We want a battery walking robot for the toy shelf: an armoured space soldier for children from three up, with a gun on one arm, a fixed claw on the other and a helmet visor that flips up and stays up. Press a button and it walks forward, legs and arms both swinging, with face and chest lit and some noises. A second press stops it at once, and it must stop by itself within two minutes. No steering or remote. Plan on 100,000 a year. We cut our own tools and run our own lines, so pieces to our own shape are fine. What hurts us is bought-in units and minutes at the assembly bench. Aim for 7 euros ex works, without batteries.

It has to fit a box 220 mm high, 170 wide and 110 deep, and weigh under 400 g with batteries in. It runs at 4.5 V on ordinary AA cells, which can be up to 14.5 mm across and 50.5 long. One cell put in backwards must do no harm. On a table or hard floor I want at least 25 mm/s, and it should stand on an 8 degree slope without falling over.

Children will be rough with it. They'll hold a foot while it walks and twist an arm while it swings, and it has to carry on afterwards. It should also take 100 N pressing down on the head, 70 N sideways on the head and a 70 N downward pull on either hand. It must pass EN 71-1 and EN 62115, so the battery cover opens only with a tool, and its screw mustn't come loose as a small part.

## Design

## What the brief comes down to

With cells the mass budget is 339 g, so the robot weighs 3.3 N. Walking is a light duty; abuse sizes most of the structure. The cases are a held foot, a forced arm, 100 N down and 70 N sideways on the head, and 70 N down at a hand. Cost favours one motor and an assembly in which pieces are laid into an open shell.

## How it gets along the floor

| Option | For | Against |
|---|---|---|
| Lift each foot | Real steps | Leg centres are 25.5 mm from the middle and a boot reaches 22.4 inward, so on one foot the weight lies 3.1 outside the boot |
| Powered wheels in the boots | Steady speed | The drive must pass hip and knee, and the legs still need their own motion |
| Sliding boots on one-way rollers | Both boots stay down; leg swing is the drive | Some stroke is lost at each ratchet |

I take the rollers. The thighs rock in opposite phase; the boot pushed back locks and the other rolls ahead.

A boot must stay level. Its axles are 50.5 mm apart, so tilting with the thigh by 10° would lift one end by 50.5 × sin 10° = 8.8 mm. A follower link inside each thigh, also 30 mm between centres, makes a parallelogram from hip to knee.

Each roller has a 12 mm rubber tyre and a 31-tooth ratchet. A pawl falls into it by its own weight, which saves a spring. One tooth is π × 12 / 31 = 1.2 mm of travel, the most that is lost per stroke.

## One motor for four limbs

Two motors would add a bought unit and let the legs drift out of phase. One 130-size motor turns two cranks fixed half a turn apart. Each crank has:

- a 3 mm pin in a slotted hip lever. Throw 2.5 over 14.43 mm between axes gives ±10°;
- an eccentric for a push rod to the shoulder. Throw 2.5 on an 11 mm rocker gives ±13°.

Thigh stroke is 2 × 30 × 2.5 / 14.43 = 10.4 mm. A turn gives 20.8 mm, less up to 2.4 at the ratchets, so 18.4 before play in the joints.

At that travel 25 mm/s needs 82 rpm. I aim for 100. Four spur stages of module 0.5 (9:32, 10:32, 10:32, 12:34) give 103:1 from 10,500 rpm.

| Axis | Needs | Has |
|---|---|---|
| Crank | below | 0.87 mN m × 103 × 2/3 = 60 mN m |
| Foot | about 1.2 N: 0.5 for the slope, 0.6 to raise the body over the thigh, 0.1 axle friction | 60 / (30 × 2.5 / 11.9) = 9.5 N at the worst crank angle |
| Shoulder | about 3 N mm for the arm's weight | the rocker's grip, estimated at 5 to 6 N mm |

## When a child holds on

A fuse alone is too slow to protect teeth from a stalled motor. The output gear therefore runs loose on its shaft, and a spring presses it on a toothed dog with 9 N. It clicks past at 0.09 to 0.15 N m, depending on the grease. At 0.15 the last mesh carries 150 / 8.5 = 18 N. On a 3.2 mm face with a form factor of 0.3 that is 37 MPa, which acetal bears briefly.

The arms have their own release. Each rocker grips flats on the arm's stub with two sprung jaws. They spread when the arm is forced, and a lug stops the arm at 16° from rest, where the jaws still centre it again.

The sound chip runs the motor for 60 s a start. A 1.1 A resettable fuse guards against a short circuit.

The chest switch doesn't lock: the chip is always fed, reads each press and starts or stops the toy. A locking switch would stay in when the chip stops the motor, and the next start would take two presses. The chip also needs a watchdog that turns the motor off if its program hangs; that isn't in the design yet. Two transistors in series feed the motor, so one that fails closed doesn't keep it running.

## Three cells in a narrow back

A flat row of three cells needs 3 × 14.8 = 44 mm of height. Between the speaker's seat and the top wall there are 38. Two cells lie inside and the third sits behind them under a hump in the door, so the bay is only about 30 high at the inner cells.

Each plus pole meets a stud with at least one plastic lip beside it. The lip stands 0.6 mm proud of the stud, so the flat end of a reversed cell never touches and the circuit stays open. The door has two hooks and one screw. The screw's thread is wound through the door's ear, and its waist then keeps it captive.

## Structure at the weak places

- **Hips.** 100 N on the head puts 50 N on each leg, 15.5 mm outside the gearbox. On a 4 mm shaft that is 32 × 775 / (π × 4³) = 123 MPa; if one leg takes it all, 246. The shaft is hardened bolt steel.
- **Arms.** 70 N at the hand acts 22 mm outside the outer bearing. The 10 mm stub with its 6 mm bore sees 1,560 / 85 = 18 MPa. It runs in two walls of the torso, so the pull becomes a couple.
- **Neck.** 70 N at the crown, 39 mm above the neck's flange, gives 2,700 / 325 = 8 MPa in the 14 × 12 stub with 2.4 walls. A flange all round is trapped between the torso halves.

## What each piece is made of

At 100,000 a year tools pay for themselves on every piece of our own shape.

| Pieces | Material, process | What it asks of the shape |
|---|---|---|
| Shells, head, limbs, soles, trim, gearbox halves | ABS, injection moulded | Halves parted at a seam, drafted; walls mostly 1.8, 2.4 in armour, 3 in the boots to keep weight low |
| Face window, chest inserts | Polycarbonate, injection moulded | Tinted, but passes the lamps' light; hidden tabs or pegs take the gates |
| Gears, dog, cranks, levers, links, rods, rockers, rollers, pawls | Acetal, injection moulded | A gate can leave 0.5 mm, more than the 0.15 end play, so gates on running faces sit in a pocket, or run over a groove, 0.6 deep |
| Tyres | Rubber, moulded | Parted off the tread |
| Output shaft, stub pin | C10C wire, cold headed | Knurled at the press fits |
| Hip and link shafts | 23MnB4, headed and hardened | The link shaft is pointed to find the links' eyes |
| Contacts | DC01, stamped, nickelled | Embossed studs, barbed edges |
| Clutch and cell springs | Spring steel, coiled | Closed ends |
| Board | FR4 | Three sockets, each taking only its own plug |

Bought: motor, speaker, switch, face LED, sockets and plugs, ribbon, 26 screws, standard 2 mm pins, and two O-rings that hold the visor where it is set. The board's sound chip, fuse, transistors and chest lamps are bought too, but not drawn.

## Wires

No wire crosses a driven joint. The face LED's pair goes up through the fixed neck. The back shell's four leads are over 100 mm long, so the shell can be plugged in while held above the chest; they then lie in a loop beside the motor.

## Building it

1. Lay the gearbox lid open side up. Mesh all gears in view, close the case, then add the second crank, shafts, rods and levers.
2. Build legs, arms and head as units.
3. Lay the torso front face down. Add board, drive, legs, arms and head. The rockers snap onto the rods.
4. Plug in, close the back with six screws, cement the shoulder caps, fit cells and door.

The shoulder caps cover the seam, so the body isn't meant to be reopened. The owner replaces only the cells.

## Check against the brief

| Target | Verdict |
|---|---|
| 220 × 170 × 110 mm | Met: 191 high with the visor up, 153 over the elbows, 89 from toe to hump at full stride |
| Under 400 g | 339 g by budget; to be weighed |
| 25 mm/s | To be tested; 18.4 × 100 / 60 = 31 by calculation on good cells, less joint play, and slower on tired ones |
| 8° slope | Missed when it faces downhill, as the rollers run free and it rolls away; otherwise to be tested, with the heels lengthened for it. Before release the rollers need a light drag, together more than 3.3 × sin 8° = 0.46 N at the treads. What gives it has to be worked out, with only 0.2 mm free at each end of a roller; then come a trial facing downhill and one of speed and grip on the flat; the drag adds to the 1.2 N that a foot needs, of the 9.5 it has |
| 4.5 V, AA cells, one reversed | Met: three cells; two of 14.5 take 29 of the bay's 29.6 mm, and one of 50.5 leaves 4.3 for its spring. A lip keeps the reversed one open, 0.6 short of the stud |
| Stops within two minutes, or at a press | To be tested: the sound chip is to stop the motor after 60 s, or at a second press. It draws a standby current, still to be measured |
| Visor stays up | To be tested; O-rings squeezed by a fifth |
| Face and chest lit, noises | Open: the face LED and speaker are drawn, but the chest lamps and sound chip still have to be laid out on the board |
| Held foot, forced arm | To be tested; clutch and rockers provided, but a foot held near the end of its swing loads the hip lever more before the clutch lets go; its slot and the crank pin have to be worked out for that position |
| 100 N and 70 N loads | To be tested; sections above are moderately stressed, the joints between shells are not proven, and the loads on their screws and seams must be calculated before release |
| EN 71-1, EN 62115 | To be tested; the door needs a tool and keeps its screw |
| 7 euros | Not costed; bought units, mouldings and bench minutes have to be priced before tools are cut. One motor, one sole and one link contact for both sides, and pawls without springs serve it |

The model doesn't have the rollers' drag yet.

Weak spots still open: the clutch's wide band, since grease sets it, so one grease must be chosen and the slip torque measured with it; pawls that must be fitted clean and dry, or they hang up, so the line needs a check that each one drops; up to 12% of each stroke lost at the ratchets, already allowed for in the 18.4; and 26 screws to drive, whose time at the bench has to be counted.

design.py (build123d, millimetres) builds the pieces and their assembly, and ends with product, the parts list, where each made piece names the folder of its shop programs. Its other words: bodies: what moves as one, the first standing still; joins: how the copies of a body hold; joints: a tree, each at 0 in the pose drawn; holds_by: the pair that keeps a setting, or hand, or load; flexible: thin and springy; stops: copies that meet at the end of a range; loops: pins that close a linkage; couples: gears, screws, belts and cables; followers: pushed along until they touch; rolls: how it runs on the floor; springs: their two ends; cables: drawn only; order: each copy with the way it comes from, and how far; show: about six seconds of the product at work; along: threaded on before the wire is fixed; yearly: how many are made in a year; spec: the ratings, loads, sizes and flows of such a product; turn: leaves its place by turning; drives: what moves each axis. Part 1 of 3:

FILE: design.py
"""Walking toy robot. One motor rocks both thighs and swings the arms; the boots ride on one-way rollers.

x is the robot's left, y its back, z up. Every moulding is drawn with its mould opening along z.
A shell is its skin (what the cavity forms) less its room (what the core forms).
"""

import math
from functools import cache
from itertools import accumulate

from build123d import *


# ---- Axes, as (y, z)
HIP, THIGH_LENGTH, LEG_X, KNEE_Z = (-9, 88.5), 30, 25.5, 58.9
SHOULDER, EAR, BUTTON_Z = (0, 144), (2, 169), 131
FOLLOWER = (9, -4.5)  # from hip and knee to the eyes of the follower link
MOTOR, CRANK, THROW = (-3.5, 136), (-5.5, 102.5), 2.5
CRANK_PHASE = -5  # of the left crank as the robot stands, from +y toward +z
ROCKER_LENGTH, ARM_REST, ARM_STOP = 11, 2, 16  # a forced arm is stopped this far to each side of its rest
VISOR_SWING = 85

# ---- Bought units, from their data sheets
DC_MOTOR_D = 20.1  # can diameter
DC_MOTOR_FLATS = [15.1]  # thickness over the can's flats; none if it is round
DC_MOTOR_BODY = 25  # length of the can and its end cap
DC_MOTOR_CAP = 5  # length of the end cap
DC_MOTOR_TABS = 3  # length of the terminals behind it
DC_MOTOR_SHAFT = 2  # shaft diameter, round
DC_MOTOR_SHAFT_L = 9  # shaft's end from the front
DC_MOTOR_BOSS = 6.1  # boss round the shaft, diameter
DC_MOTOR_BOSS_H = 1.6  # boss height
DC_MOTOR_SCREWS = []  # threads in the front from the middle, along x; none if it is clamped
DC_MOTOR_THREAD = 0  # their thread
DC_MOTOR_VENTS = []  # cooling windows in the can, height; none if closed
LATCHING_PUSH_SWITCH_W = 5.8  # body width, both ways; the non-locking kind used here has the latching one's sizes
LATCHING_PUSH_SWITCH_H = 7  # body height above the board
LATCHING_PUSH_SWITCH_OUT = 10  # stem's top above the board when out
LATCHING_PUSH_SWITCH_STEM = 2.8  # stem width, along the rows
LATCHING_PUSH_SWITCH_STEM_Y = 2.8  # stem width, across the rows
LATCHING_PUSH_SWITCH_TRAVEL = 2  # full travel
LATCHING_PUSH_SWITCH_PIN = 2  # pin spacing in a row
LATCHING_PUSH_SWITCH_ROW = 4.5  # distance between the two rows
LATCHING_PUSH_SWITCH_CAP = []  # round push-on cap: diameter, top above the board
SPEAKER_D = 28  # outside diameter
SPEAKER_H = 5  # depth over all
SPEAKER_RIM = 2  # width of the gasket on the rim
SPEAKER_RIM_H = 0.6  # gasket thickness
SPEAKER_TRAY = 2.6  # basket depth, rim to floor
SPEAKER_FLOOR = 22  # diameter of the basket's floor
SPEAKER_CUP = 13.5  # magnet cup diameter
SPEAKER_VENT = 2.2  # vents in the floor

# ---- Mouldings
WALL, ARMOUR_WALL, DRAFT, CORE_DRAFT = 1.8, 2.4, 1, 0.6
CEMENT, LEAD_IN = 0.04, 0.5  # the gap in a cemented joint, and the chamfer that guides a piece into its seat
GATE_D, VESTIGE, GATE_POCKET_D, GATE_POCKET_DEEP = 1, 0.5, 1.8, 0.6  # a pin gate in a running face tears off in a pocket, and leaves a vestige of this height at most
WHEEL_GATE, OUTPUT_GATE, ROLLER_GATE = 3.2, 2.8, 2.6  # radii: outside the thrust bosses, inside the clutch's teeth, over the roller's web
SCREW_D, SCREW_HEAD_D, SCREW_HEAD_H = 2.3, 4.4, 1.9  # pan-head screw for plastics
PILOT_D, CLEAR_D, BOSS_D, RECESS_D, TUBE_D, SPIGOT, SEAT = 1.8, 2.5, 5, 5, 7.4, 1.2, 2.6  # a screw joint between two shells

# ---- Torso. Rows: height, half width, then depth and fullness of the front and of the back
CHEST = [(105, 17.5, 22.5, 2.8, 16, 2.8), (108.5, 18.2, 22.5, 2.8, 16, 2.8), (114, 23.8, 23, 2.7, 16.5, 2.8), (120, 28.8, 23.8, 2.8, 17, 2.8), (130, 29.6, 25.3, 2.8, 17, 2.8),
         (139, 29.6, 24.8, 2.8, 17, 2.8), (146, 28, 21.5, 2.6, 16, 2.7), (150, 25.5, 17.8, 2.5, 13.6, 2.4), (152, 22, 13.5, 2.4, 11.4, 2.2)]
TORSO_TOP = CHEST[-1][0]
BELT_TOP = [(103, 19.8, 24.3, 2.5, 17.6, 2.8), (106.8, 19.6, 24.2, 2.5, 17.5, 2.8), (107.8, 19, 23.6, 2.5, 17, 2.8)]
BELT = [(99, 21.8, 25.2, 2.3, 18.4, 2.8), (103.6, 20.9, 25, 2.3, 18.2, 2.8), (104.4, 20.3, 24.6, 2.3, 18, 2.8)]
BELT_ROOM = [(100.6, 19.5, 23.2, 2.3, 16.5, 2.8), (103, 18.6, 22.8, 2.4, 16.1, 2.8), (106.3, 17.3, 22, 2.6, 15.4, 2.8)]
PELVIS_HALF, PELVIS_TOP, PELVIS_WALL = 16, 106.5, 1.6
PELVIS = [(PELVIS_HALF, 75.5, 17.5, 15.8), (12, 73.3, 20, 16.6), (7, 71.7, 22.4, 17), (0, 71, 23, 17.2)]  # x, bottom, front, back
BULKHEAD_X, OUTER_WALL, WALL_TIE, BEARING_PLAY = 31.4, (37.8, 39.6), (135.7, 137.3), 0.15  # the two walls that the arm's stub runs in, and the web between them
# Rungs across the shoulder: lower end, upper end, depth, fullness
SHOULDER_CONE = [(15, 127, 15, 148.5, 13.5, 2.2), (19, 124, 19, 152.6, 16, 2.2), (24, 121.5, 24, 157, 17.4, 2.2), (BULKHEAD_X, 120.3, BULKHEAD_X, 159.6, 18, 2.2)]
SHOULDER_RING = [(30, 119.9, 30, 160.8, 18.6, 2.2), (30.8, 119.1, 30.8, 161.6, 19.3, 2.2), (33.6, 118.7, 34, 162.2, 19.6, 2.2), (34.6, 119.8, 35.2, 161, 18.4, 2.2)]
PAULDRON = [(BULKHEAD_X + 0.1, 119.7, BULKHEAD_X + 0.1, 160.8, 18.7, 2.1), (35.4, 119.2, 41, 162.6, 19.3, 2.1), (36.8, 119.6, 47, 160.8, 19, 2.1), (37.8, 120.2, 52, 157, 18, 2.1), (38.8, 121.3, 54.6, 153.4, 16.6, 2.1), (40.2, 123.4, 54.2, 151.4, 14.8, 2.1)]
BALL_X, BALL_R, BALL_TILT, BALL_MOUTH = 31.5, 19.6, 26.6, 11.3  # the domed root of the arm, and the radius of the opening that it fills
CAP_X, CAP_BASE, CAP_PEG_D, CAP_RIM = 43.1, 141, 3, [(14.2, 31.4, 8), (15.4, 50, 26)]  # the rim: width, length, height
CAP_CROWN = [(34, 19.9, 21.3), (38, 20.9, 23.3), (42, 21.1, 23.8), (47, 20.6, 22), (52, 19, 17.4)]  # x, half length, height
BREASTPLATE = [(0, 108.4), (4.5, 109.2), (7, 113), (11, 116.8), (19, 121.5), (28, 129.6), (27, 142), (22, 150), (15, 145), (5.8, 138.3)]  # the left half; its sides run into the shoulders
KEYHOLE = [(7.3, 136), (8.1, 133), (8, 129.6), (7, 127), (5.2, 124.8), (3.6, 120.2), (0, 120.2)]  # the notch round the button
FLANK = [(14.4, 116.6), (20.4, 119.8), (25.6, 123.4), (23.4, 117.4), (17.4, 112.4), (15.2, 113.4)]  # a plate below each side of it
INSERT = [(13.4, 131.6), (20.2, 135), (18.3, 140.8), (12.4, 137.4)]
BREASTPLATE_HIGH, LAMP, LAMP_D, LAMP_END = 1.1, (16.2, 136.2), 3, 20.4
SHIELD = [(0, 84.5), (9.3, 94.5), (10.4, 99), (10.2, 104.8)]
SHIELD_FACE = [(80, 23.4), (95, 25.2), (108, 26.2)]  # height, depth
CROTCH = [(5.6, 75.5), (8.6, 97)]
EMBLEM_Z, EMBLEM = 103, [(0, -5.5), (2.6, -4.2), (4.6, -1), (5, 1.8), (3.2, 4.2), (0, 5)]
BUTTON_D, BUTTON_SEAT, BUTTON_FRONT, BUTTON_PLAY = 10.4, 23.7, 29.2, 0.2
NECK_STUB, NECK_WALL, NECK_FLANGE, NECK_FLANGE_T = (7, 6), 2.4, (9.4, 8.1), 2  # half width and half depth of the stub, and of the flange all round it
TORSO_SCREWS = [(s * x, z) for x, z in ((31.5, 156), (6, 75.5)) for s in (-1, 1)]
LUG_SCREW, LUG_Y, LUG_SEAT = (14, 121.5), (1, 2.8), 4.6  # the screws that also clamp the gearbox
ARMPIT, ARMPIT_WALL = (22, 28.6, 116.4, 127.4, 0, 13), 1.3  # x, height, depth: the chest's wall is thinner where the push rods' bends pass

# ---- Battery bay for three AA cells (IEC LR6: 14.5 at most across, 49.2 to 50.5 long)
CELL_D, CELL_LONG = 14.3, 50.3
BAY_Z, CELL_PITCH, BAY_FRONT, BAY_FLOOR, BAY_END, BAY_MOUTH, HUMP = 134, 14.8, 8.3, 9.9, 28.4, 25.8, 39.2
BAY_BOTTOM, BAY_TOP = BAY_Z - CELL_PITCH, BAY_Z + CELL_PITCH
INNER_CELL_Y, OUTER_CELL_Y = 17.3, 30.1
BAY_FLARE, FLARE_Y = 11, 16.6  # top and bottom open out, so that the inner cells pass the outer cell's spring
BACKPACK = [(26.4, 116), (30.7, 121.5), (30.7, 151.7)]
DOOR_SCREW_Z, DOOR_BOSS_D, DOOR_WALL, HOOK_X, HOOK_WIDE, HOOK_HIGH, HOOK_Y = 113.7, 7.4, 1.5, 4.2, 5, 1.6, (21.6, 22.9)
DOOR_SCREW_LONG, WAIST_LONG, WAIST_D = 12, 7, 1.6  # its thread is wound through the door's ear once, and then keeps it captive
CRADLE_X, CRADLE_T, CRADLE_D = 15, 1, 14.7  # two ribs in the door steady the outer cell
RIBBON_WIDE, RIBBON_T = 8, 0.15  # lifts the inner cells out
STRIP, STUD_D, STUD_HIGH, BARB, BARB_AT, LIP_OUT, POLE_GAP = 0.4, 1.6, 1.2, 0.15, 14, 2.2, 6.2
CRUSH, CRUSH_TOP, CRUSH_WIDE = 0.05, (13.6, 16), 0.6  # ramps behind the lips wedge each plate against the end wall
LINK_EDGES, TERMINAL_EDGES, TAIL = (-11.4, 2), (3.4, 11.4), (4.2, 6.2)  # from the bay's middle, at its right end
# A coil at each minus pole presses with 3.3 N on the shortest cell and 5 N on the longest, and bears being pressed solid.
COIL_D, COIL_WIRE, COIL_TURNS, COIL_FREE = 5, 0.45, 3.5, 8.4

# ---- Speaker, board and switch
SPEAKER_Z, SPEAKER_Y, GRILLE_D, GRILLE_PITCH = 97, 11.5, 2.6, 4
BOARD_Y, BOARD_T, BOARD_HALF, BOARD_SPAN, BOARD_CORNER, BOARD_SCREW = -15.9, 1.2, 21.2, (-5, 12.3), 3, (8, 8.8)  # from the button
SWITCH_PINS = [(k * LATCHING_PUSH_SWITCH_PIN, row * LATCHING_PUSH_SWITCH_ROW / 2) for row in (-1, 1) for k in (-1, 0, 1)]
# Keyed JST PH sockets behind the board: middle, height from the button, ways. Each takes only its own plug.
SOCKETS = {"Supply": (16.2, -2.6, 4), "Motor": (17.6, 3, 2), "Face": (15.2, 9.2, 3)}
PH_PITCH, PH_BODY, PH_HIGH, PH_MATED, PH_PIN, PH_HOLE = 2, (-1.7, 2.8), 6, 8, 0.5, 0.75
WIRE_D, WIRE_BEND, LOOP_Y, LOOP_TOP = 1, 3.4, (0.3, 7.5), 148.8  # the back shell's long leads are stowed in a loop beside the motor

# ---- Head, from the ear axis. Rows as for the torso
SKULL = [(-11.2, 15, 18, 2.1, 12.8, 2.5), (-7, 16.4, 18.7, 2.3, 14.6, 2.3), (0, 17, 19, 2.4, 16.5, 2.3), (6, 16.4, 18, 2.5, 16, 2.3), (11, 14.2, 15.4, 2.5, 13.8, 2.3), (15, 10.2, 11.2, 2.4, 10.2, 2.2), (17.4, 5, 6, 2.2, 5.5, 2.1)]
NECK = [(-16.9, 11, 16.8, 1.9, 10.4, 2.3), (-8, 11.8, 17.2, 1.9, 11, 2.3)]
NECK_TAPER = [(-16.4, 10.4, 6, 2.2, 8.6, 2.3), (-10.8, 14.6, 10, 2.2, 12.2, 2.4)]
JAW, CREST_STEP = [(10, -10.9), (11.2, -5.6)], (14.2, 15.2)
WINDOW = [(4, -7.3), (8, -6.4), (10.8, -3.8), (12.3, 0.5), (12.5, 6), (11.5, 9.8), (8.4, 12.6), (3.4, 13)]
CHIN_TOP, CHIN_FRONT, CREST_HALF, CREST_LOW, CREST_R = -3, 21.4, 3.5, 11.2, 19.9
OPENING = [(3.2, CHIN_TOP), *WINDOW, (3.3, CREST_LOW)]
HEAD_SCREWS, FACE_LAMP_Z, WINDOW_FOOT = [(-6, -12.8), (6, -12.8)], 3, 7.9
EAR_BOSS_D, EAR_BOSS_X, EAR_RING_D, EAR_RING_X, EAR_CAP_D, EAR_PIN_D = 12, 18.2, 14.4, 21.2, 9.6, 5
EAR_PIN_END, EAR_NECK, EAR_FLAT = 13.4, (15.4, 17.2), 1.75  # a rib in the face's shell traps and keys each cap's pin by a notch
VISOR_OUTSIDE = [(0, 21.8), (6, 21.3), (11, 19.5), (11.3, 19), (15.6, 15.7), (18.8, 10.6), (20.2, 6)]  # x, radius
VISOR_INSIDE = [(0, 20.3), (5.6, 19.8), (10.4, 17.9), (14.7, 14.5), (17.6, 9.8), (19, 5)]
VISOR_CHEEK, VISOR_BROW, VISOR_BACK = 64, 76.7, 182  # its edges when raised, up from straight ahead
VISOR_NOTCH = (8, 10.5)
CORD, GLAND = 1, 1.25  # an O-ring under each ear cap keeps the visor where it is set

# ---- Arm, from the shoulder axis; the forearm leans out from the elbow
UPPER_ARM = [(42.8, -13.6, 49.5, 0.4, 8.4, 2), (45.6, -15.6, 54, -3.2, 7.9, 2), (47.6, -17.8, 59.2, -9.8, 7.5, 2), (48.2, -20.5, 62.3, -16.5, 7.3, 2), (48.4, -24, 62.8, -23, 7.2, 2)]
ELBOW, FOREARM_LEAN = (55.8, -20.5), 4.5
# Rows: way down, half width, front, back
FOREARM_TOP = [(0, 9.2, 8.8, 9.6), (1.4, 11.4, 10.6, 11.6), (3.6, 13.2, 12, 13.2), (8, 13.9, 12.6, 14)]
FOREARM = [(5, 13.9, 12.7, 14), (6.4, 14.8, 13.5, 14.9), (14, 16, 14.4, 16.2), (26, 16.7, 15, 17), (36, 16.1, 14.5, 16.4), (40.5, 15, 13.6, 15.2)]
FOREARM_ROOM = [(2.4, 8.2, 7.6, 8.4), (4.4, 10.3, 9.2, 10.4), (7, 11.8, 10.5, 11.9), (14, 13.2, 11.6, 13.4), (26, 13.9, 12.2, 14.2), (36, 13.3, 11.7, 13.6), (38.7, 12.9, 11.4, 13.1)]
WRIST = [(37, 14.1, 13, 14), (48.2, 13.9, 12.8, 13.7), (49.2, 13.2, 12.1, 13)]
WRIST_STEP = [(36, 15.6, 14, 15.9), (41.5, 14.5, 13.2, 14.6)]  # the right forearm steps down twice to its wrist
SIDE_RIB = [(11, -2), (13.4, -2.6), (14.7, -5.6), (11, -5.6)]
CUFF = [(39.6, 15.6, 14.4, 15.8), (40.8, 16.5, 15.2, 16.6), (44.4, 16.2, 14.9, 16.2), (45.6, 15.2, 14, 15.2)]
ELBOW_DISC_AT, ELBOW_DISC_D, ELBOW_DISC_X = 22, 10.5, 18.6
ELBOW_DIMPLE = 0.25
ARM_SCREWS = [(0, -9), (0, -33)]
STUB_D, STUB_OUTER_D, COLLAR_D, COLLAR, DOME_BACK = 8, 10, 12.2, (31.75, 37.55), 40.1  # two journals, and between them a collar that takes the thrust both ways
GRIP_D, GRIP_FLATS, STUB_LIP, STUB_LIP_D = 6.4, 4.4, 1, 8.4  # for the rocker
STOP_LUG, STOP_LUG_HALF = (10.8, 16.6), 14  # radii and half angle of the lug behind the dome
STUB_ROOT = [(DOME_BACK + 0.4, 0), (DOME_BACK + 0.4, 6), (46, 6), (47.6, 3.6), (47.6, 0)]  # x, radius: it swells in the dome to bear a pull at the hand
HAND_TAB, HAND_TAB_T = (11.6, 4.5), 1.9  # the tabs that key a hand in its wrist
MUZZLE_D, MUZZLE_LONG, BARREL_D, BARREL_LONG, BARREL_CIRCLE, BARRELS = 20.4, 8.4, 3.8, 4.6, 11.6, 6
RAIL = [(2.8, -45.4), (5, -38), (6, -24), (6, -13), (4.7, -12.6), (4.7, -6.8)]
RAIL_X, RIBS_X = 1.8, -3  # out from the middle of the forearm: the rail and the ribs above it, and the ribs on the other arm
RAIL_PEGS, RAIL_PEG_D = (-16, -26), 2.4
# The claw, from the middle of the cuff's face
PALM = [(-10.4, 0), (-11, -4), (-2.6, -5.8), (0, -7.6), (4.8, -15), (9, -15.4), (13.6, -11), (13.8, -7), (12.4, 0)]
THUMB = [(-10.2, -2), (-11.8, -11), (-10, -14.6), (-5.6, -13), (-5.4, -9), (-3.4, -4.6)]
PALM_PLATES = [[(-8.4, -0.6), (-3.4, -0.6), (-2.8, -4.4), (-6, -4.2), (-8.4, -2.6)], [(-1.8, -0.6), (11.4, -0.6), (12.4, -6), (6.4, -8), (5.4, -12.4), (1, -6.8), (-1.4, -4.8)]]
FINGER = [(7, -10), (7, -16.4), (4, -20), (-0.8, -22), (-4, -22.8), (-4, -25.8), (-2, -26.4), (4, -25.8), (10.6, -19.8), (12.4, -14.4), (12.8, -9)]
KNUCKLES = [((10.6, -10.4), 7, 9.8), ((9.4, -17.4), 3.6, 8.6), ((3, -23.2), 3.4, 8.6), ((-7.2, -14), 9, 6.2), ((-4, -24.3), 3.6, 8)]  # place, diameter, half thickness; the last two are the round tips
CLAW_POCKETS = [([(-7.6, -1.6), (-0.8, -4.4), (1.6, -7), (5.4, -12.8), (7.4, -12.8), (11.4, -9.6), (11.8, -7), (10.8, -1.6)], 6.8), ([(-8.9, -5.6), (-10, -11), (-9.6, -15), (-7.2, -16.8), (-4.6, -15), (-5, -12.4), (-7, -10.2), (-6, -6.4)], 3.8)]  # cored from behind

# ---- Thigh, from the hip. Rows: height, front, back, outer half width, inner half width, fullness
THIGH = [(-27.3, -12, 15, 12.6, 14, 3.1), (-22, -12.5, 15.6, 12.7, 14, 3.1), (-14, -11.2, 16.5, 12.2, 13.4, 2.9), (-4, -8.6, 17, 10.9, 12.4, 2.7), (2, -6.4, 16, 9.8, 11.6, 2.6), (6.5, -2.6, 13.4, 7.6, 9.8, 2.4), (8.8, 2, 9.6, 4.2, 6.5, 2.2)]
THIGH_HEM = [(-27.8, -10.6, 14.4, 11.8, 13.2, 3.1), (-21, -14.6, 17.6, 14.4, 15.8, 3.1)]  # bevels its lower edge
THIGH_FLAT, THIGH_NOTCH = 9.1, -16.4  # the inner face, which lies beside the pelvis, and where it ends
THIGH_PANEL = ((10, -3), (4, -17), 7.6)
TONGUE_R, TONGUE_HALF, KNEE_DISC_D = 10, 5.5, 14
HIP_RECESS_D, HIP_SEAT, THIGH_PEG = 7, 4.8, (-5.5, -15)
LINK_FORK_Z, LINK_FORK = -11, (5.3, 12.4)  # a forked rib keeps the follower link's eye before its shaft

# ---- Boot: y from the knee, z from the floor. Rows as for the thigh
SHIN = [(8, -12, 29, 18.5, 16.2, 2.6), (20, -11.6, 29, 19.8, 15.8, 2.6), (32, -10, 26.4, 19.4, 14.8, 2.6), (40, -10.3, 21.8, 17.2, 13.6, 2.6), (47, -12.3, 17.2, 13.8, 12.8, 2.7), (53, -13.6, 15.6, 11.8, 12.6, 2.9), (56.2, -13.4, 15, 11.3, 12.2, 3)]
SHIN_LIP = [(52.6, -14, 15.9, 12.3, 13, 3), (54, -14.6, 16.2, 12.4, 13.3, 3), (56.8, -14, 15.6, 11.9, 12.8, 3)]
FOOT = [(1.2, -34.7, 34, 22.1, 21, 2.5), (4, -35.4, 34.5, 22.7, 21.6, 2.5), (9, -35.4, 34, 22.7, 21.6, 2.5), (12.6, -34.4, 31.5, 21.2, 20.4, 2.5), (15.5, -33, 16, 19, 18.8, 2.4), (20, -29.8, 6, 16.4, 16.2, 2.3), (24.5, -24, 0, 11.5, 11.5, 2.2), (27.4, -17, -5, 5.4, 5.4, 2.1)]
BOOT_WALL = 3  # thick, to keep the weight low
HEEL = [(1.5, 8, 40.1, 12.5, 12.5, 2.4), (4.5, 8, 40.5, 13, 13, 2.4), (10, 8, 40.2, 12, 12, 2.4), (15.3, 8, 38.4, 10.2, 10.2, 2.4), (19, 8, 35.6, 8.6, 8.6, 2.4), (24, 10, 27.5, 5.6, 5.6, 2.2)]
FOOT_ROOM = [(3, -32.2, 30.2, 18.9, 18.9, 2.5), (7.6, -32.4, 30, 18.9, 18.9, 2.5), (10.6, -31.9, 26.8, 18.1, 18, 2.5), (14, -30.5, 14, 16.5, 16.3, 2.4), (18.2, -27.5, 4.5, 14.1, 13.9, 2.3), (22.2, -22.3, -1, 9.4, 9.4, 2.2), (24.4, -17, -6, 4.4, 4.4, 2.1)]
ANKLE, ANKLE_D, ANKLE_FACE, KNEE_FACE = (8, 20.5), 17.6, (23, 17.8), (14.3, 15.5)  # faces: outer, inner
INSTEP_BLOCK, INSTEP_HALF = [(-8, 23), (-17.4, 24), (-17.6, 29.4), (-15, 32.3), (-8, 32.6)], 5.6
HEEL_STRAKE = [(-4, 5.6), (21, 5.6), (26, 10), (-1, 8.6)]
TOE_FACET = [(-25.5, 12), (-9, 11), (-6, 13.6), (-15, 17.6), (-22, 16.6)]
TOE_POCKETS, TOE_POCKET_TALL = [(2.2, 6, 12), (9.2, 12.8, 10.6)], 7.8  # from the seam: near and far side; lower edge
BOOT_SCREWS = [(-28, 14.4), (21.4, 32.6)]
LINK_SOCKET_D, LINK_SOCKET_DEEP = 6.8, 8.4  # in the inner half, for the post that the follower link turns on
# The one-way rollers. Pawls and their pins are fitted clean and dry: they fall by their weight, and grease would hold them up
ROLLERS, TYRE_D, DRUM_D, TYRE_WIDE, RATCHET_WIDE = (-18.5, 32), 12, 9, 6.4, 2.6  # the toe's pawl lifts clear of the screw's tube ahead of it
RATCHET_TEETH, RATCHET_TIP, RATCHET_ROOT, PAWL_PIVOT, PAWL_AT, PAWL_HALF = 31, 5, 4.3, (0, 9.3), 146, 4.7
CHEEK, SOLE_Z, SOLE_TAB, SOLE_TAB_Z = (4.7, 6), (1.3, 2.9), (-13, 11), 3.35
SOLE = [(-29, 6), (-22, 13.6), (18, 13.6), (28, 9.4), (35.7, 6.4)]
AXLE_SEAT_D, AXLE_THROAT = 1.96, 1.7  # the sole's cheeks clip the axles
PIN_D, AXLE_LONG, GEAR_PIN_LONG, PAWL_PIN_LONG = 2, 20, 16, 14  # ISO 2338

# ---- Gearbox, x as in the robot
MODULE, SHIFT, BACKLASH, TRAIN = 0.5, 0.35, 0.1, [(9, 32), (10, 32), (10, 32), (12, 34)]  # teeth of pinion and wheel
LAST_MESH_IN = 0.08  # the last pair stands this much closer, as its load takes up the play of four bearings
WHEEL_WIDE, PINION_WIDE, OUTPUT_WIDE, GEAR_STEP, FIRST_WHEEL_X, STUB_PIN_LONG = 2.1, 2.9, 3.2, 2.5, 6, 8
CASE_SPLIT, CASE_HALF, CASE_WALL, TIP_ROOM, END_PLAY, SHAFT_SEAT = 3, 10, 1.3, 0.7, 0.15, 2.9
CASE_SCREWS, CASE_SPIGOT, LID_SEAT, MOTOR_PILOT_D = [(-11.9, 145.6), (-17.7, 121.9), (2.4, 90.8)], (3.6, 1), 2.4, 6.2
CRANK_SHAFT_D, JOURNAL_D, JOURNAL_LONG, ECCENTRIC_D, CRANK_PIN_D, CRANK_GRIP = 2.5, 5.6, 2.8, 9.2, 3, 3.8
KNURL_GRIP = 0.04  # of a bore on the plain wire; the knurl's crests stand 0.12 higher
# The overload clutch: a spring presses the output gear on a toothed dog with 9 N, and 11 N as it rides up. It lets go at 0.09 to 0.15 N m, as the grease has it.
DOG_D, DOG_T, DOG_TEETH, DOG_TOOTH, DOG_FLANK, DOG_RING, CLUTCH_TRAVEL = 13.4, 1.6, 6, 0.8, 45, (4.6, 6.4), 1.2
SPRING_D, SPRING_WIRE, SPRING_COILS, SPRING_FREE = 5.5, 0.56, 4, 12
ROD_X, ROD_T, ROD_OUT, ROD_BENDS, ROD_WIDE = 10.25, 1.6, 13.5, (8.8, 20.6), 3.4
LEVER_X, LEVER_T, LEVER_HUB_D, LEVER_SQUARE, LEVER_END, LEVER_TIP, SLOT_WALL = 12.1, 1.8, 9.2, 6.4, 24.3, 28.5, 3
ROCKER_X, ROCKER_T, ROCKER_EYE_D, ROCKER_MOUTH, JAW_T, JAW_BOW, JAW_GRIP = 27.2, 1.8, 5.8, 2.8, 1.6, (7.7, 8.2), 0.3
ROD_EYE_D, LINK_T, LINK_WIDE, LINK_EYE_D = 4.8, 3.2, 5, 7.4
SHAFT_D, HIP_SHAFT_LONG, LINK_SHAFT_LONG, LINK_SHAFT_POINT = 4, 43, 65, (1, 2.5)  # hardened: they bear 70 N at a sole, or 100 N on the head


# ---- Shapes that many pieces use


def rise(length, degrees=DRAFT):
    return length * math.tan(math.radians(degrees))


def polar(length, degrees, start=(0, 0)):
    return start[0] + length * math.cos(math.radians(degrees)), start[1] + length * math.sin(math.radians(degrees))


def bearing(a, b):
    return math.degrees(math.atan2(b[1] - a[1], b[0] - a[0]))


def crossing(a, from_a, b, from_b, side):
    """The point at these distances from a and b, to the left (1) or right (-1) of the way from a to b."""
    apart = math.dist(a, b)
    return polar(from_a, bearing(a, b) + side * math.degrees(math.acos((from_a**2 + apart**2 - from_b**2) / (2 * from_a * apart))), a)


def both_sides(half):
    return [*half, *[(-x, y) for x, y in reversed(half) if x]]


def widened(points, by):
    """A polygon with each side moved outward."""
    way = math.copysign(1, sum(p[0] * q[1] - q[0] * p[1] for p, q in zip(points, [*points[1:], points[0]])))
    corners = []
    for before, corner, after in zip([points[-1], *points], points, [*points[1:], points[0]]):
        m, n = (Vector(polar(way, bearing(p, q) - 90)) for p, q in ((before, corner), (corner, after)))
        corners.append(tuple(Vector(corner) + (m + n) * (by / (1 + m.dot(n))))[:2])
    return corners


def ring(points, z):
    return Wire.make_polygon([(x, y, z) for x, y in points])


def prism(points, z0, z1, draft=0):
    """A polygon at z0, drawn to z1; it narrows by the draft."""
    if not draft:
        return Solid.extrude(Face(ring(points, z0)), (0, 0, z1 - z0))
    return Solid.make_loft([ring(points, z0), ring(widened(points, -rise(abs(z1 - z0), draft)), z1)], ruled=True)


def block(x0, x1, y0, y1, z0, z1, draft=0):
    return prism([(x0, y0), (x1, y0), (x1, y1), (x0, y1)], z0, z1, draft)


def peg(at, d, z0, z1, draft=0):
    """A round pin of diameter d at z0, drawn to z1; it narrows by the draft."""
    plane, high = Plane((*at, z0), z_dir=(0, 0, z1 - z0), x_dir=(0.6, 0.8, 0)), abs(z1 - z0)
    return Solid.make_cone(d / 2, d / 2 - rise(high, draft), high, plane) if draft else Solid.make_cylinder(d / 2, high, plane)


def half_round(y, d, x0, x1, draft=DRAFT):
    """Half of a round bar that lies along x on the parting, with drafted ends."""
    bar = Solid.make_cylinder(d / 2, x1 - x0, Plane((x0, y, 0), z_dir=(1, 0, 0), x_dir=(0, 0, -1)))
    return (bar & block(x0 + 0.01, x1 - 0.01, y - d, y + d, 0, d, draft)).solid()


def eased(rows, count):
    """Rows at even steps, on curves that pass through the given ones and never overshoot them."""
    steps = [max(math.dist(a[:2], b[:2]), math.dist(a[2:4], b[2:4]), abs(a[4] - b[4])) for a, b in zip(rows, rows[1:])]
    rates = [[(v - u) / h for u, v in zip(a, b)] for a, b, h in zip(rows, rows[1:], steps)]
    slopes = [rates[0], *([2 * p * q / (p + q) if p * q > 0 else 0 for p, q in zip(a, b)] for a, b in zip(rates, rates[1:])), rates[-1]]
    starts, out = [0, *accumulate(steps)], []
    for i in range(count):
        s = starts[-1] * i / (count - 1)
        k = max(j for j in range(len(steps)) if starts[j] <= s)
        t, h = (s - starts[k]) / steps[k], steps[k]
        out.append([(1 + 2 * t) * (1 - t) ** 2 * a + t * (1 - t) ** 2 * h * p + t * t * (3 - 2 * t) * b + t * t * (t - 1) * h * q for a, b, p, q in zip(rows[k], rows[k + 1], slopes[k], slopes[k + 1])])
    return out


def lining(rows, wall, closed):
    """The rows of the room inside a wall; closed says which ends have a wall too."""
    fine, out = [(complex(*r[:2]), complex(*r[2:4]), *r[4:]) for r in eased(rows, 241)], []
    for a, b, _, full in fine:
        along, middle = (b - a) / abs(b - a), (a + b) / 2
        seen = [((p - middle) / along, (q - middle) / along, depth) for p, q, depth, _ in fine]
        reach = lambda p: math.sqrt(wall**2 - p.imag**2)
        low = max(p.real + reach(p) for p, _, _ in seen if abs(p.imag) < wall)
        high = min(q.real - reach(q) for _, q, _ in seen if abs(q.imag) < wall)
        deep = min(depth - reach((p + q) / 2) for p, q, depth in seen if abs((p + q).imag) < 2 * wall)
        if high - low > 3 and deep > 1.5 and all(abs((p + q).imag) > 2 * wall - 0.1 for (p, q, _), shut in zip((seen[0], seen[-1]), closed) if shut):
            out.append((*(v for p in (middle + along * low, middle + along * high) for v in (p.real, p.imag)), deep, full))
    return [*out[:-3:6], out[-1]]


def hull(rows, wall=0, closed=(True, True), count=14):
    """Half of a smooth body, standing on z = 0. Each row is a rung across its outline (x, y, x, y), the depth over that
    rung and the fullness of the arch (2: an ellipse, 5: nearly square). With a wall: the room inside."""
    rows, wires = eased(lining(rows, wall, closed) if wall else rows, count), []
    ahead = Vector(rows[1][0] + rows[1][2] - rows[0][0] - rows[0][2], rows[1][1] + rows[1][3] - rows[0][1] - rows[0][3])
    turn = math.copysign(1, Vector(rows[0][2] - rows[0][0], rows[0][3] - rows[0][1]).cross(ahead).Z)
    for i, (ax, ay, bx, by, depth, full) in enumerate(rows):
        a, b = Vector(ax, ay), Vector(bx, by)
        along, pull = (b - a).normalized(), 8 * 2 ** (-1 / full) - 4
        up = Vector(0, 0, depth) + Vector(0, 0, turn).cross(along) * rise(depth) * (1 - 2 * i / (count - 1))  # both ends lean in
        lean = along * rise(depth, 2 * DRAFT)
        arch = Edge.make_spline([a, (a + b) / 2 + up, b], [(up + lean) * pull, (b - a) * pull / 2, (lean - up) * pull], parameters=[0, 1, 2], scale=False)
        wires.append(Wire([arch, Edge.make_line(b, a)]))
    return Solid.make_loft(wires)


def stacked(rows, back):
    """Rungs of the front or back half of a body that is alike left and right."""
    return [(-half, z, half, z, *rest[2 * back : 2 * back + 2]) for z, half, *rest in rows]


def sideways(rows, inner):
    """Rungs of the outer or inner half of a leg."""
    return [(front, z, back, z, halves[inner], full) for z, front, back, *halves, full in rows]


def relief(body, points, high, low=1):
    """A panel that stands proud of a body and follows it."""
    return (body.moved(Pos(0, 0, high)) & prism(points, low, 60)).solid()


def beyond(low, high, kept):
    """All that lies between two heights and outside a body: taken from another body, it leaves a bevel or a step."""
    return (block(-40, 40, low, high, -1, 40, -DRAFT) - kept).solid()


def flipped(shape):
    return shape.mirror(Plane.YZ)


def oval(wide, long, z, x):
    with BuildSketch(Plane((x, 0, z))) as outline:
        SlotOverall(long, wide, 90)
    return outline.sketch.face()


def turned_half(profile):
    """A face in the parting, turned about x until it is back in the parting."""
    return Solid.revolve(profile, 180, Axis.X)


def along_x(points, half):
    """A polygon in (z, y), drawn along x to both sides."""
    return Solid.extrude(Face(Wire.make_polygon([(-half, y, z) for z, y in points])), (2 * half, 0, 0))


def slot_points(a, b, wide, steps=6):
    return [polar(wide / 2, bearing(a, b) + start + 180 * k / steps, end) for end, start in ((b, -90), (a, 90)) for k in range(steps + 1)]


# A screw joint: a tube with the head's recess in one shell, and in the other a boss whose end centres in that tube.
def recess(at, seat=SEAT, d=RECESS_D):
    return peg(at, d, seat, 45, -CORE_DRAFT)


def tube(at, d=TUBE_D, start=0):
    return peg(at, d, start, 40, -CORE_DRAFT)


def screw_way(at):
    return [peg(at, BOSS_D + 0.1, 0, SPIGOT), peg(at, CLEAR_D, 0, SEAT + 0.5)]


def boss(at, d=BOSS_D, start=0):
    return peg(at, d, start, 40, -0.8)


def spigot(at, long=SPIGOT, d=BOSS_D - 0.02, draft=0):
    shank = long - LEAD_IN
    return (peg(at, d, 0, -shank, draft) + peg(at, d - 2 * rise(shank, draft), -shank, -long, 45)).solid()


def funnel(at, d, z, way):
    """The lead-in of a hole whose mouth lies at z, and which runs up (1) or down (-1) from there."""
    return peg(at, d + 2 * LEAD_IN + 0.2, z - way * 0.1, z + way * (LEAD_IN + 0.1), 45)


def pilot(at, end, start=-SPIGOT):
    return peg(at, PILOT_D + 0.04, start, end, CORE_DRAFT)


def gate_pocket(x, z):
    """The pocket round a pin gate's vestige, in a top face at z."""
    floor = z - GATE_POCKET_DEEP
    return (peg((x, 0), GATE_POCKET_D, z, floor, 5) - peg((x, 0), GATE_D, floor, floor + VESTIGE)).solid()


def moulding(skin, room, *mirrors):
    with BuildPart() as piece:
        add(skin)
        add(room, mode=Mode.SUBTRACT)
        for plane in mirrors:
            mirror(about=plane, mode=Mode.REPLACE)
    return piece.part


# ---- The mechanism as it stands. Angles are in the side view, from +y toward +z; side is 1 on the left, -1 on the right.
SIDES = (1, -1)
MESH = [MODULE * sum(teeth) / 2 for teeth in TRAIN]
FIRST_GEAR = polar(MESH[0], -90, MOTOR)
SECOND_GEAR = polar(MESH[1], -65.5, FIRST_GEAR)
GEARS = [FIRST_GEAR, SECOND_GEAR, crossing(SECOND_GEAR, MESH[2], CRANK, MESH[3] - LAST_MESH_IN, -1)]
WHEEL_X = [FIRST_WHEEL_X - k * GEAR_STEP for k in range(len(GEARS))]
PINIONS_WIDE = [PINION_WIDE, PINION_WIDE, CLUTCH_TRAVEL + OUTPUT_WIDE + 0.2]  # the output gear slides along the last one
STUB_PIN_END = FIRST_WHEEL_X - PINION_WIDE + STUB_PIN_LONG  # pressed in flush with its boss
OUTPUT_X = WHEEL_X[-1] - CLUTCH_TRAVEL - OUTPUT_WIDE
CRANK_X = CASE_HALF + END_PLAY
SPRING_LONG = CRANK_X - JOURNAL_LONG - OUTPUT_X - OUTPUT_WIDE
LEVER_REST = bearing(HIP, CRANK)
LINK_PIVOT = (HIP[0] + FOLLOWER[0], HIP[1] + FOLLOWER[1])
ROD_LONG = round(math.dist(CRANK, polar(ROCKER_LENGTH, 180 + ARM_REST, SHOULDER)), 1)
CRANK_ANGLE = {1: CRANK_PHASE, -1: CRANK_PHASE + 180}
CRANK_PIN = {s: polar(THROW, CRANK_ANGLE[s], CRANK) for s in SIDES}
HIP_ANGLE = {s: bearing(HIP, CRANK_PIN[s]) - LEVER_REST for s in SIDES}
KNEE = {s: polar(THIGH_LENGTH, HIP_ANGLE[s] - 90, HIP) for s in SIDES}
ROD_TOP = {s: crossing(SHOULDER, ROCKER_LENGTH, CRANK_PIN[s], ROD_LONG, -1) for s in SIDES}
ARM_ANGLE = {s: bearing(ROD_TOP[s], SHOULDER) for s in SIDES}


def gear_angles():
    """How the pinion, the three compound gears and the output gear stand so that their teeth mesh."""
    centres, angles = [MOTOR, *GEARS, CRANK], [CRANK_PHASE]
    for pinion, wheel, (few, many) in reversed(list(zip(centres, centres[1:], TRAIN))):
        line = bearing(pinion, wheel)
        angles.insert(0, (line - (angles[0] - line - 180 - 180 / many) * many / few) % 360)
    return angles


# ---- Torso: x across, y up, z away from the seam


@cache
def chest(back=False):
    return hull(stacked(CHEST, back), count=20)


@cache
def pauldron():
    return hull(PAULDRON)


def pelvis_rows(back):
    return [(s * x, bottom, s * x, PELVIS_TOP, depths[back], 5 if back else 3.6) for s, rows in ((-1, PELVIS), (1, PELVIS[-2::-1])) for x, bottom, *depths in rows]


def pair(shape):
    return [shape, flipped(shape)]


def ball_profile(radius, start, rim, *behind):
    """The section of a dome from where its rim stands on the axis to its crown, and what lies behind the rim."""
    angle = math.degrees(math.acos(rim / radius))
    corners = [(*p, 0) for p in (polar(radius, angle), *behind, (start, 0), (radius, 0))]
    return Face(Wire([Edge.make_three_point_arc((radius, 0), polar(radius, angle / 2), polar(radius, angle)), *Wire.make_polygon(corners, close=False).edges()]))


@cache
def torso_form(back):
    with BuildPart() as shoulder:
        add([hull(SHOULDER_CONE, count=8), hull(SHOULDER_RING, count=10), pauldron()])
    with BuildPart() as form:
        add([chest(back), hull(pelvis_rows(back)), hull(stacked(BELT_TOP, back), count=9), hull(stacked(BELT, back), count=9)])
        add(pair(shoulder.part))
    return form.part


def outer_wall(back):
    """The wall of the arm's outer bearing, tied to the bulkhead. The ends of its window stop the lug on the arm."""
    (a, b), (low, high) = OUTER_WALL, WALL_TIE
    end, top = STOP_LUG_HALF + ARM_STOP + (ARM_REST if back else -ARM_REST), low - 0.4
    with BuildPart() as wall:
        add(prism([(BULKHEAD_X - 0.8, low), (a, low), (a, 115), (b, 115), (b, 170), (a, 170), (a, high), (BULKHEAD_X - 0.8, high)], 0, 25, -CORE_DRAFT))
        add(along_x([(-1, top + 0.1), (rise(SHOULDER[1] - top, end), top), polar(36, end - 90, SHOULDER), (-1, 110)], 45), mode=Mode.SUBTRACT)
    return wall.part


@cache
def torso_hollow(back):
    seat = ball_profile(BALL_R + 0.4, 12, 13.4)
    mouth = half_round(0, 2 * BALL_MOUTH, 14, 18.5)
    half, deep = NECK_STUB
    with BuildPart() as shoulder:
        add([hull(SHOULDER_CONE, WALL, (False, True), 8), hull(PAULDRON, ARMOUR_WALL, (False, True))])
        add([Pos(BALL_X, SHOULDER[1]) * Rot(0, 0, -BALL_TILT) * s for s in (turned_half(seat), mouth)])
        add(outer_wall(back), mode=Mode.SUBTRACT)
        add([half_round(SHOULDER[1], d + BEARING_PLAY, x - 3, x + 1.5) for d, x in ((STUB_D, BULKHEAD_X), (STUB_OUTER_D, OUTER_WALL[1]))])  # the arm's bearings
        add(Pos(CAP_X, 0) * Rot(0, 0, 90) * half_round(0, CAP_PEG_D + 0.1, 158, 163.5))
    with BuildPart() as hollow:
        add([hull(stacked(CHEST, back), WALL, (False, True), 20), hull(pelvis_rows(back), PELVIS_WALL), hull(stacked(BELT_ROOM, back), count=5)])
        add(pair(shoulder.part))
        add(block(-half - 0.15, half + 0.15, TORSO_TOP - 4, TORSO_TOP + 1, 0, deep + 0.15, DRAFT))  # for the neck
        add(half_round(LINK_PIVOT[1], SHAFT_D + 0.2, -PELVIS_HALF - 1, PELVIS_HALF + 1))
    return hollow.part


def emblem(size, z0, z1, end_size):
    """The belt's buckle, scaled to one size at z0 and to another at z1."""
    return Solid.make_loft([Wire([Edge.make_spline([(k * x, EMBLEM_Z + k * y, z) for x, y in both_sides(EMBLEM)], periodic=True)]) for k, z in ((size, z0), (end_size, z1))], ruled=True)


@cache
def torso_front_skin():
    with BuildPart() as skin:
        add(torso_form(False))
        add([relief(chest(), both_sides(BREASTPLATE + KEYHOLE), BREASTPLATE_HIGH, 6), *pair(relief(chest(), FLANK, 0.5, 3))])
        add(pair((relief(chest(), widened(INSERT, 1.3), BREASTPLATE_HIGH + 0.8, 10) - prism(INSERT, 0, 40)).solid()))  # frames for the inserts
        add(relief(hull(pelvis_rows(False)), both_sides(CROTCH), 0.6, 8))
        add(relief(hull([(-22, z, 22, z, depth, 2.4) for z, depth in SHIELD_FACE], count=5), both_sides(SHIELD), 0, 15))
        add(emblem(1, 22, 27.2, 0.94))
        add(emblem(0.66, 26.8, 28, 0.74), mode=Mode.SUBTRACT)
        add(pair(peg(LAMP, LAMP_D, LAMP_END - 1, 30, -DRAFT)), mode=Mode.SUBTRACT)  # light for the inserts
        add([*map(spigot, TORSO_SCREWS), *pair(peg(LUG_SCREW, BOSS_D - 0.02, 0, -LUG_Y[0]))])
    return skin.part


def hub_way():
    """The way of the hip levers' hubs through the sides of the pelvis."""
    (y, z), r = HIP, LEVER_HUB_D / 2 + 0.35
    with BuildPart() as way:
        with BuildSketch(Plane.YZ):
            with BuildLine():
                Polyline((z - r, -y), (z - r - 0.2, 0), (z + r + 0.2, 0), (z + r, -y))
                ThreePointArc((z + r, -y), (z, r - y), (z - r, -y))
            make_face()
        extrude(amount=PELVIS_HALF + 2, both=True)
        add(block(-PELVIS_HALF - 1.2, PELVIS_HALF + 1.2, z - 10, z + 10, 0, 20, DRAFT), mode=Mode.INTERSECT)
    return way.part


@cache
def torso_front_room():
    post, board, rod = (BOARD_SCREW[0], BUTTON_Z + BOARD_SCREW[1]), BOARD_T - BOARD_Y, ROD_X + ROD_OUT
    with BuildPart() as room:
        add(torso_hollow(False))
        add([peg((0, BUTTON_Z), BUTTON_D + 3.4, 20, BUTTON_SEAT + BUTTON_PLAY, DRAFT), peg((0, BUTTON_Z), BUTTON_D + 0.6, 20, 28)])
        add(peg((0, EMBLEM_Z - 0.4), 6.2, 18, 24.6, DRAFT))
        add(hub_way())
        add(pair((hull(stacked(CHEST, False), ARMPIT_WALL, (False, True), 20) & block(*ARMPIT, DRAFT)).solid()))
        add(block(rod - 1.5, rod - 0.4, 133, 140, 7.5, 26, -CORE_DRAFT), mode=Mode.SUBTRACT)  # keeps the left push rod in its rocker, as the motor's housing does the right one
        add(pair(block(rod + 0.1, rod + ROD_T, SHOULDER[1] - 4, SHOULDER[1] + 3.4, ROCKER_LENGTH + ROD_EYE_D / 2 + 0.4, 26, -CORE_DRAFT)), mode=Mode.SUBTRACT)  # back the rods, so that their pins snap into the rockers and stay there
        add([*map(boss, TORSO_SCREWS), *pair(boss(LUG_SCREW)), *pair(boss(post, start=board))], mode=Mode.SUBTRACT)
        add([*[pilot(at, 9.5) for at in TORSO_SCREWS], *pair(pilot(LUG_SCREW, 19, -LUG_Y[0])), *pair(pilot(post, 23, board - 0.5))])
    return room.part


def make_torso_front():
    return moulding(torso_front_skin(), torso_front_room())


def bay_ribs():
    """The ribs at one end of the bay. Their lips hold the edges of the two contacts there, and stop a reversed cell; the middle one reaches the outer cell."""
    (a, b), (c, d) = [[BAY_Z + z for z in edges] for edges in (LINK_EDGES, TERMINAL_EDGES)]
    lip, face, wall, over = BAY_END - LIP_OUT, BAY_END - 1.1, BAY_END + 1, TERMINAL_EDGES[1] - (CELL_PITCH + POLE_GAP) / 2
    ribs = [([(lip, a - 1.3), (wall, a - 1.3), (wall, a), (face, a), (face, a + over), (lip, a + over)], INNER_CELL_Y + 1),
            ([(lip, b - over), (face, b - over), (face, b), (wall, b), (wall, c), (face, c), (face, c + over), (lip, c + over)], OUTER_CELL_Y - POLE_GAP / 2),
            ([(lip, d - over), (face, d - over), (face, d), (wall, d), (wall, d + 1.3), (lip, d + 1.3)], INNER_CELL_Y + 1)]
    grip = BAY_END - STRIP + CRUSH
    ramp = [(face - 0.2, BAY_FLOOR - 0.5), (grip, BAY_FLOOR - 0.5), (grip - 0.02, CRUSH_TOP[0]), (face - 0.2, CRUSH_TOP[1])]
    ramps = [Solid.extrude(Face(Wire.make_polygon([(x, edge - way * 0.3, z) for x, z in ramp])), (0, way * (CRUSH_WIDE + 0.3), 0)) for edge, way in zip((a, b, c, d), SIDES * 2)]
    return [prism(widened(rib, 0.06), BAY_FLOOR - 0.5, top, 0.5) for rib, top in ribs] + ramps


def bay_wall(y, way):
    """A point on the bay's flared top (1) or bottom (-1), at this depth."""
    return y, BAY_Z + way * (CELL_PITCH + rise(y - FLARE_Y, BAY_FLARE))


END_FOR_END = Pos(0, 2 * BAY_Z) * Rot(0, 0, 180)
BAY_CORNER = [(BAY_FLOOR, BAY_BOTTOM + 5.4), (BAY_FLOOR + 2.7, BAY_BOTTOM + 0.05)]  # clears the gearbox
DOOR_LOW, DOOR_TOP = bay_wall(BAY_MOUTH, -1)[1], bay_wall(HOOK_Y[0], 1)[1]


def hook_windows(long=3):
    return pair(block(HOOK_X - HOOK_WIDE / 2 - 0.3, HOOK_X + HOOK_WIDE / 2 + 0.3, DOOR_TOP - 0.6, DOOR_TOP + long, HOOK_Y[0] - 0.8, HOOK_Y[1] + 0.1))

@cache
def torso_back_skin():
    bottom, top, brow, screw = BACKPACK[0][1], BACKPACK[-1][1], HOOK_Y[0] + 0.8, (0, DOOR_SCREW_Z)
    pack = prism(both_sides(BACKPACK), 0, HUMP, CORE_DRAFT) & along_x([(-1, bottom - 1), (BAY_MOUTH, bottom - 1), (BAY_MOUTH, DOOR_LOW + 0.2), (HUMP + 0.1, BAY_Z - 5), (HUMP + 0.1, BAY_Z + 5),
                                                                       (brow, DOOR_TOP), (brow, top + 1), (-1, top + 1)], 40)
    bridge = block(-HOOK_X - HOOK_WIDE - 0.8, HOOK_X + HOOK_WIDE + 0.8, BAY_TOP - 1, top, 0, HOOK_Y[1] + 2.1, CORE_DRAFT)  # for the door's hooks, behind the neck
    with BuildPart() as pocket:
        add(prism(both_sides([(BAY_END - 3.1, DOOR_LOW - 0.4), (BAY_END, DOOR_LOW + 3.6), (BAY_END, top)]), BAY_FLOOR - 0.1, 45, -CORE_DRAFT))
        add(along_x([*BAY_CORNER, *[bay_wall(y, way) for y, way in ((FLARE_Y, -1), (44, -1), (44, 1), (FLARE_Y, 1))], (BAY_FLOOR, BAY_TOP - 0.08)], 40), mode=Mode.INTERSECT)
        add([place * rib for place in (Pos(), END_FOR_END) for rib in bay_ribs()], mode=Mode.SUBTRACT)
    grille = [(0, SPEAKER_Z)] + [polar(GRILLE_PITCH * r, 60 * k + a, (0, SPEAKER_Z)) for r, a in ((1, 0), (2, 0), (math.sqrt(3), 30), (math.sqrt(7), 19), (math.sqrt(7), 41)) for k in range(6)]
    with BuildPart() as skin:
        add(torso_form(True))
        add([pack.solid(), bridge, peg(screw, DOOR_BOSS_D + 0.4, 13, BAY_MOUTH, DRAFT)])
        add(pocket.part, mode=Mode.SUBTRACT)
        add([*map(recess, TORSO_SCREWS), *pair(recess(LUG_SCREW, LUG_SEAT))], mode=Mode.SUBTRACT)
        add([peg(screw, PILOT_D, BAY_MOUTH + 1, BAY_MOUTH + DOOR_WALL - DOOR_SCREW_LONG - 0.7), peg(screw, CLEAR_D + 0.4, BAY_MOUTH + DOOR_WALL - WAIST_LONG, BAY_MOUTH + 1, -CORE_DRAFT)], mode=Mode.SUBTRACT)
        add([peg(at, GRILLE_D, 12.2, 20, -DRAFT) for at in grille], mode=Mode.SUBTRACT)
        add(hook_windows(), mode=Mode.SUBTRACT)
    return skin.part


@cache
def torso_back_room():
    bottom, speaker = BAY_BOTTOM - WALL, (0, SPEAKER_Z)
    bay = along_x([(BAY_FRONT, BAY_BOTTOM + 5), (BAY_FRONT + 3.4, bottom + 0.2), (30, bottom - 0.1), (30, TORSO_TOP + 0.3), (BAY_FRONT, TORSO_TOP - 0.1)], BULKHEAD_X - 1)
    with BuildPart() as room:
        add(torso_hollow(True))
        add([bay, boss((0, DOOR_SCREW_Z), start=BAY_MOUTH - DOOR_SCREW_LONG - 0.6)], mode=Mode.SUBTRACT)
        add((peg(speaker, SPEAKER_D + 2.6, SPEAKER_Y - 1.2, 20, -DRAFT) - peg(speaker, SPEAKER_D - 3, 8, 21, DRAFT)).solid(), mode=Mode.SUBTRACT)
        add(peg(speaker, SPEAKER_D + 0.2, SPEAKER_Y, 0.5, -CORE_DRAFT))
        add([*map(tube, TORSO_SCREWS), *pair(tube(LUG_SCREW, start=LUG_Y[1]))], mode=Mode.SUBTRACT)
        add([*(s for at in TORSO_SCREWS for s in screw_way(at)), *pair(peg(LUG_SCREW, CLEAR_D, LUG_Y[1] - 0.5, LUG_SEAT + 0.5))])
        add([place * block(BAY_END - 1.4, BAY_END + 0.02, BAY_Z + TAIL[0] - 0.4, BAY_Z + TAIL[1] + 0.4, BAY_FRONT - 1, BAY_FLOOR + 0.3) for place in (Pos(), END_FOR_END)])  # for the solder tails
    return room.part


def make_torso_back():
    return moulding(torso_back_skin(), torso_back_room())


def door_room():
    return along_x([(HOOK_Y[0] - 2, DOOR_LOW + 0.6), (BAY_MOUTH, DOOR_LOW + 1.5), (HUMP - DOOR_WALL, BAY_Z - 4.2), (HUMP - DOOR_WALL, BAY_Z + 4.2), (HOOK_Y[0] - 2, DOOR_TOP - 0.2)], 32)


def cradle():
    with BuildPart() as rib:
        add(block(CRADLE_X - CRADLE_T / 2, CRADLE_X + CRADLE_T / 2, DOOR_LOW, BAY_Z, HUMP - 1, OUTER_CELL_Y + 2.4, CORE_DRAFT))
        add(Pos(0, -0.4, 0.4) * door_room(), mode=Mode.INTERSECT)
        with Locations(Pos(0, BAY_Z, OUTER_CELL_Y) * Rot(0, 90, 0)):
            Cylinder(CRADLE_D / 2, 2 * BAY_END, mode=Mode.SUBTRACT)
    return rib.part


def make_battery_door():
    with BuildPart() as door:
        add(along_x([(BAY_MOUTH, DOOR_LOW - 1.1), (BAY_MOUTH + 0.9, DOOR_LOW - 0.9), (HUMP, BAY_Z - 5), (HUMP, BAY_Z + 5), (HOOK_Y[0] + 0.8, DOOR_TOP - 0.1), (HOOK_Y[0], DOOR_TOP - 0.05), (HOOK_Y[0], BAY_Z), (BAY_MOUTH, BAY_Z)], 30))
        add(prism(both_sides([(BAY_END - 4.5, DOOR_LOW - 2), (BAY_END, DOOR_LOW + 3.9), (BAY_END, DOOR_TOP + 2)]), HOOK_Y[0] - 1, 40, CORE_DRAFT), mode=Mode.INTERSECT)
        add(door_room(), mode=Mode.SUBTRACT)
        add(pair(cradle()))
        add(pair(block(HOOK_X - HOOK_WIDE / 2, HOOK_X + HOOK_WIDE / 2, DOOR_TOP - 0.8, DOOR_TOP + HOOK_HIGH, *HOOK_Y)))
        with BuildSketch(Plane.XY.offset(BAY_MOUTH)):  # the ear for its screw
            with Locations((0, DOOR_SCREW_Z)):
                Circle(DOOR_BOSS_D / 2)
                Rectangle(DOOR_BOSS_D, 4, align=(Align.CENTER, Align.MIN))
                Circle(PILOT_D / 2, mode=Mode.SUBTRACT)
        extrude(amount=DOOR_WALL)
    return door.part


def make_chest_button():
    stem = BOARD_T - BOARD_Y + LATCHING_PUSH_SWITCH_OUT - BUTTON_SEAT
    with BuildPart() as button:
        with BuildSketch(Plane.XZ):
            with BuildLine():
                Polyline((BUTTON_D / 2, 3.5), (BUTTON_D / 2 + 0.04, 0), (BUTTON_D / 2 + 1.2, 0), (BUTTON_D / 2 + 1.2, -1.2), (4.25, -1.2), (4.2, 2.5), (2.6, 3.6), (2.5, stem - 0.9), (0, stem - 0.9), (0, BUTTON_FRONT - BUTTON_SEAT))
                TangentArc((0, BUTTON_FRONT - BUTTON_SEAT), (BUTTON_D / 2, 3.5), tangent=(1, 0))
            make_face()
        revolve(axis=Axis.Z)
        with BuildSketch():  # grips the switch's stem
            Rectangle(LATCHING_PUSH_SWITCH_STEM - 0.04, LATCHING_PUSH_SWITCH_STEM_Y - 0.04)
        extrude(amount=stem, mode=Mode.SUBTRACT)
    return button.part


def insert_skin():
    return relief(chest(), widened(INSERT, -0.06), BREASTPLATE_HIGH + 1.5, 10)


def insert_room():
    with BuildPart() as room:
        add(relief(chest(), widened(INSERT, 2), BREASTPLATE_HIGH + CEMENT, 9))
        add(peg(LAMP, LAMP_D - 0.2, LAMP_END, 26, -DRAFT), mode=Mode.SUBTRACT)  # a peg that leads the light out
    return room.part


def chest_insert(*mirrors):
    return moulding(insert_skin(), insert_room(), *mirrors)


def make_chest_insert_left():
    return chest_insert()


def make_chest_insert_right():
    return chest_insert(Plane.YZ)


@cache
def cap_skin():
    return hull([(x, -half, x, half, high, 2.05) for x, half, high in CAP_CROWN], count=9)


@cache
def cap_room():
    """All round the cap's rim, and the shoulder armour that it lies on, less its peg. z is up."""
    with BuildPart() as room:
        add(block(CAP_X - 10, CAP_X + 10, -29, 29, -1, CAP_RIM[1][2] - 1))
        loft([oval(*size, CAP_X) for size in CAP_RIM], ruled=True, mode=Mode.SUBTRACT)
        add([Pos(0, 0, CEMENT - CAP_BASE) * Rot(90, 0, 0) * half for half in (pauldron(), pauldron().mirror(Plane.XY))])
        add(block(CAP_X - 9.8, CAP_X + 9.8, -28.5, 28.5, -0.5, 30), mode=Mode.INTERSECT)
        add(peg((CAP_X, 0), CAP_PEG_D, 22.6, 18.4), mode=Mode.SUBTRACT)
    return room.part


def make_shoulder_cap():
    return moulding(cap_skin(), cap_room())


# ---- Contacts: x along the bay's depth, y up from the bay's middle, z toward the cells


def barb(edge, way):
    """A saw tooth on an edge, which bites into the rib beside it."""
    return [(BARB_AT - 1, edge), (BARB_AT + 1, edge + way * BARB), (BARB_AT + 1.4, edge)][::-way]


LINK_STUDS, TERMINAL_STUDS = [(INNER_CELL_Y, -CELL_PITCH / 2), (OUTER_CELL_Y, 0)], [(INNER_CELL_Y, CELL_PITCH / 2)]
LINK_OUTLINE = [(12, LINK_EDGES[0]), *barb(LINK_EDGES[0], -1), (21.5, LINK_EDGES[0]), (33.6, -3.4), (33.6, 3.4), (27.4, 3.4), (27.4, LINK_EDGES[1]), *barb(LINK_EDGES[1], 1), (BAY_FLOOR + 0.2, LINK_EDGES[1]), (BAY_FLOOR + 0.2, -8)]
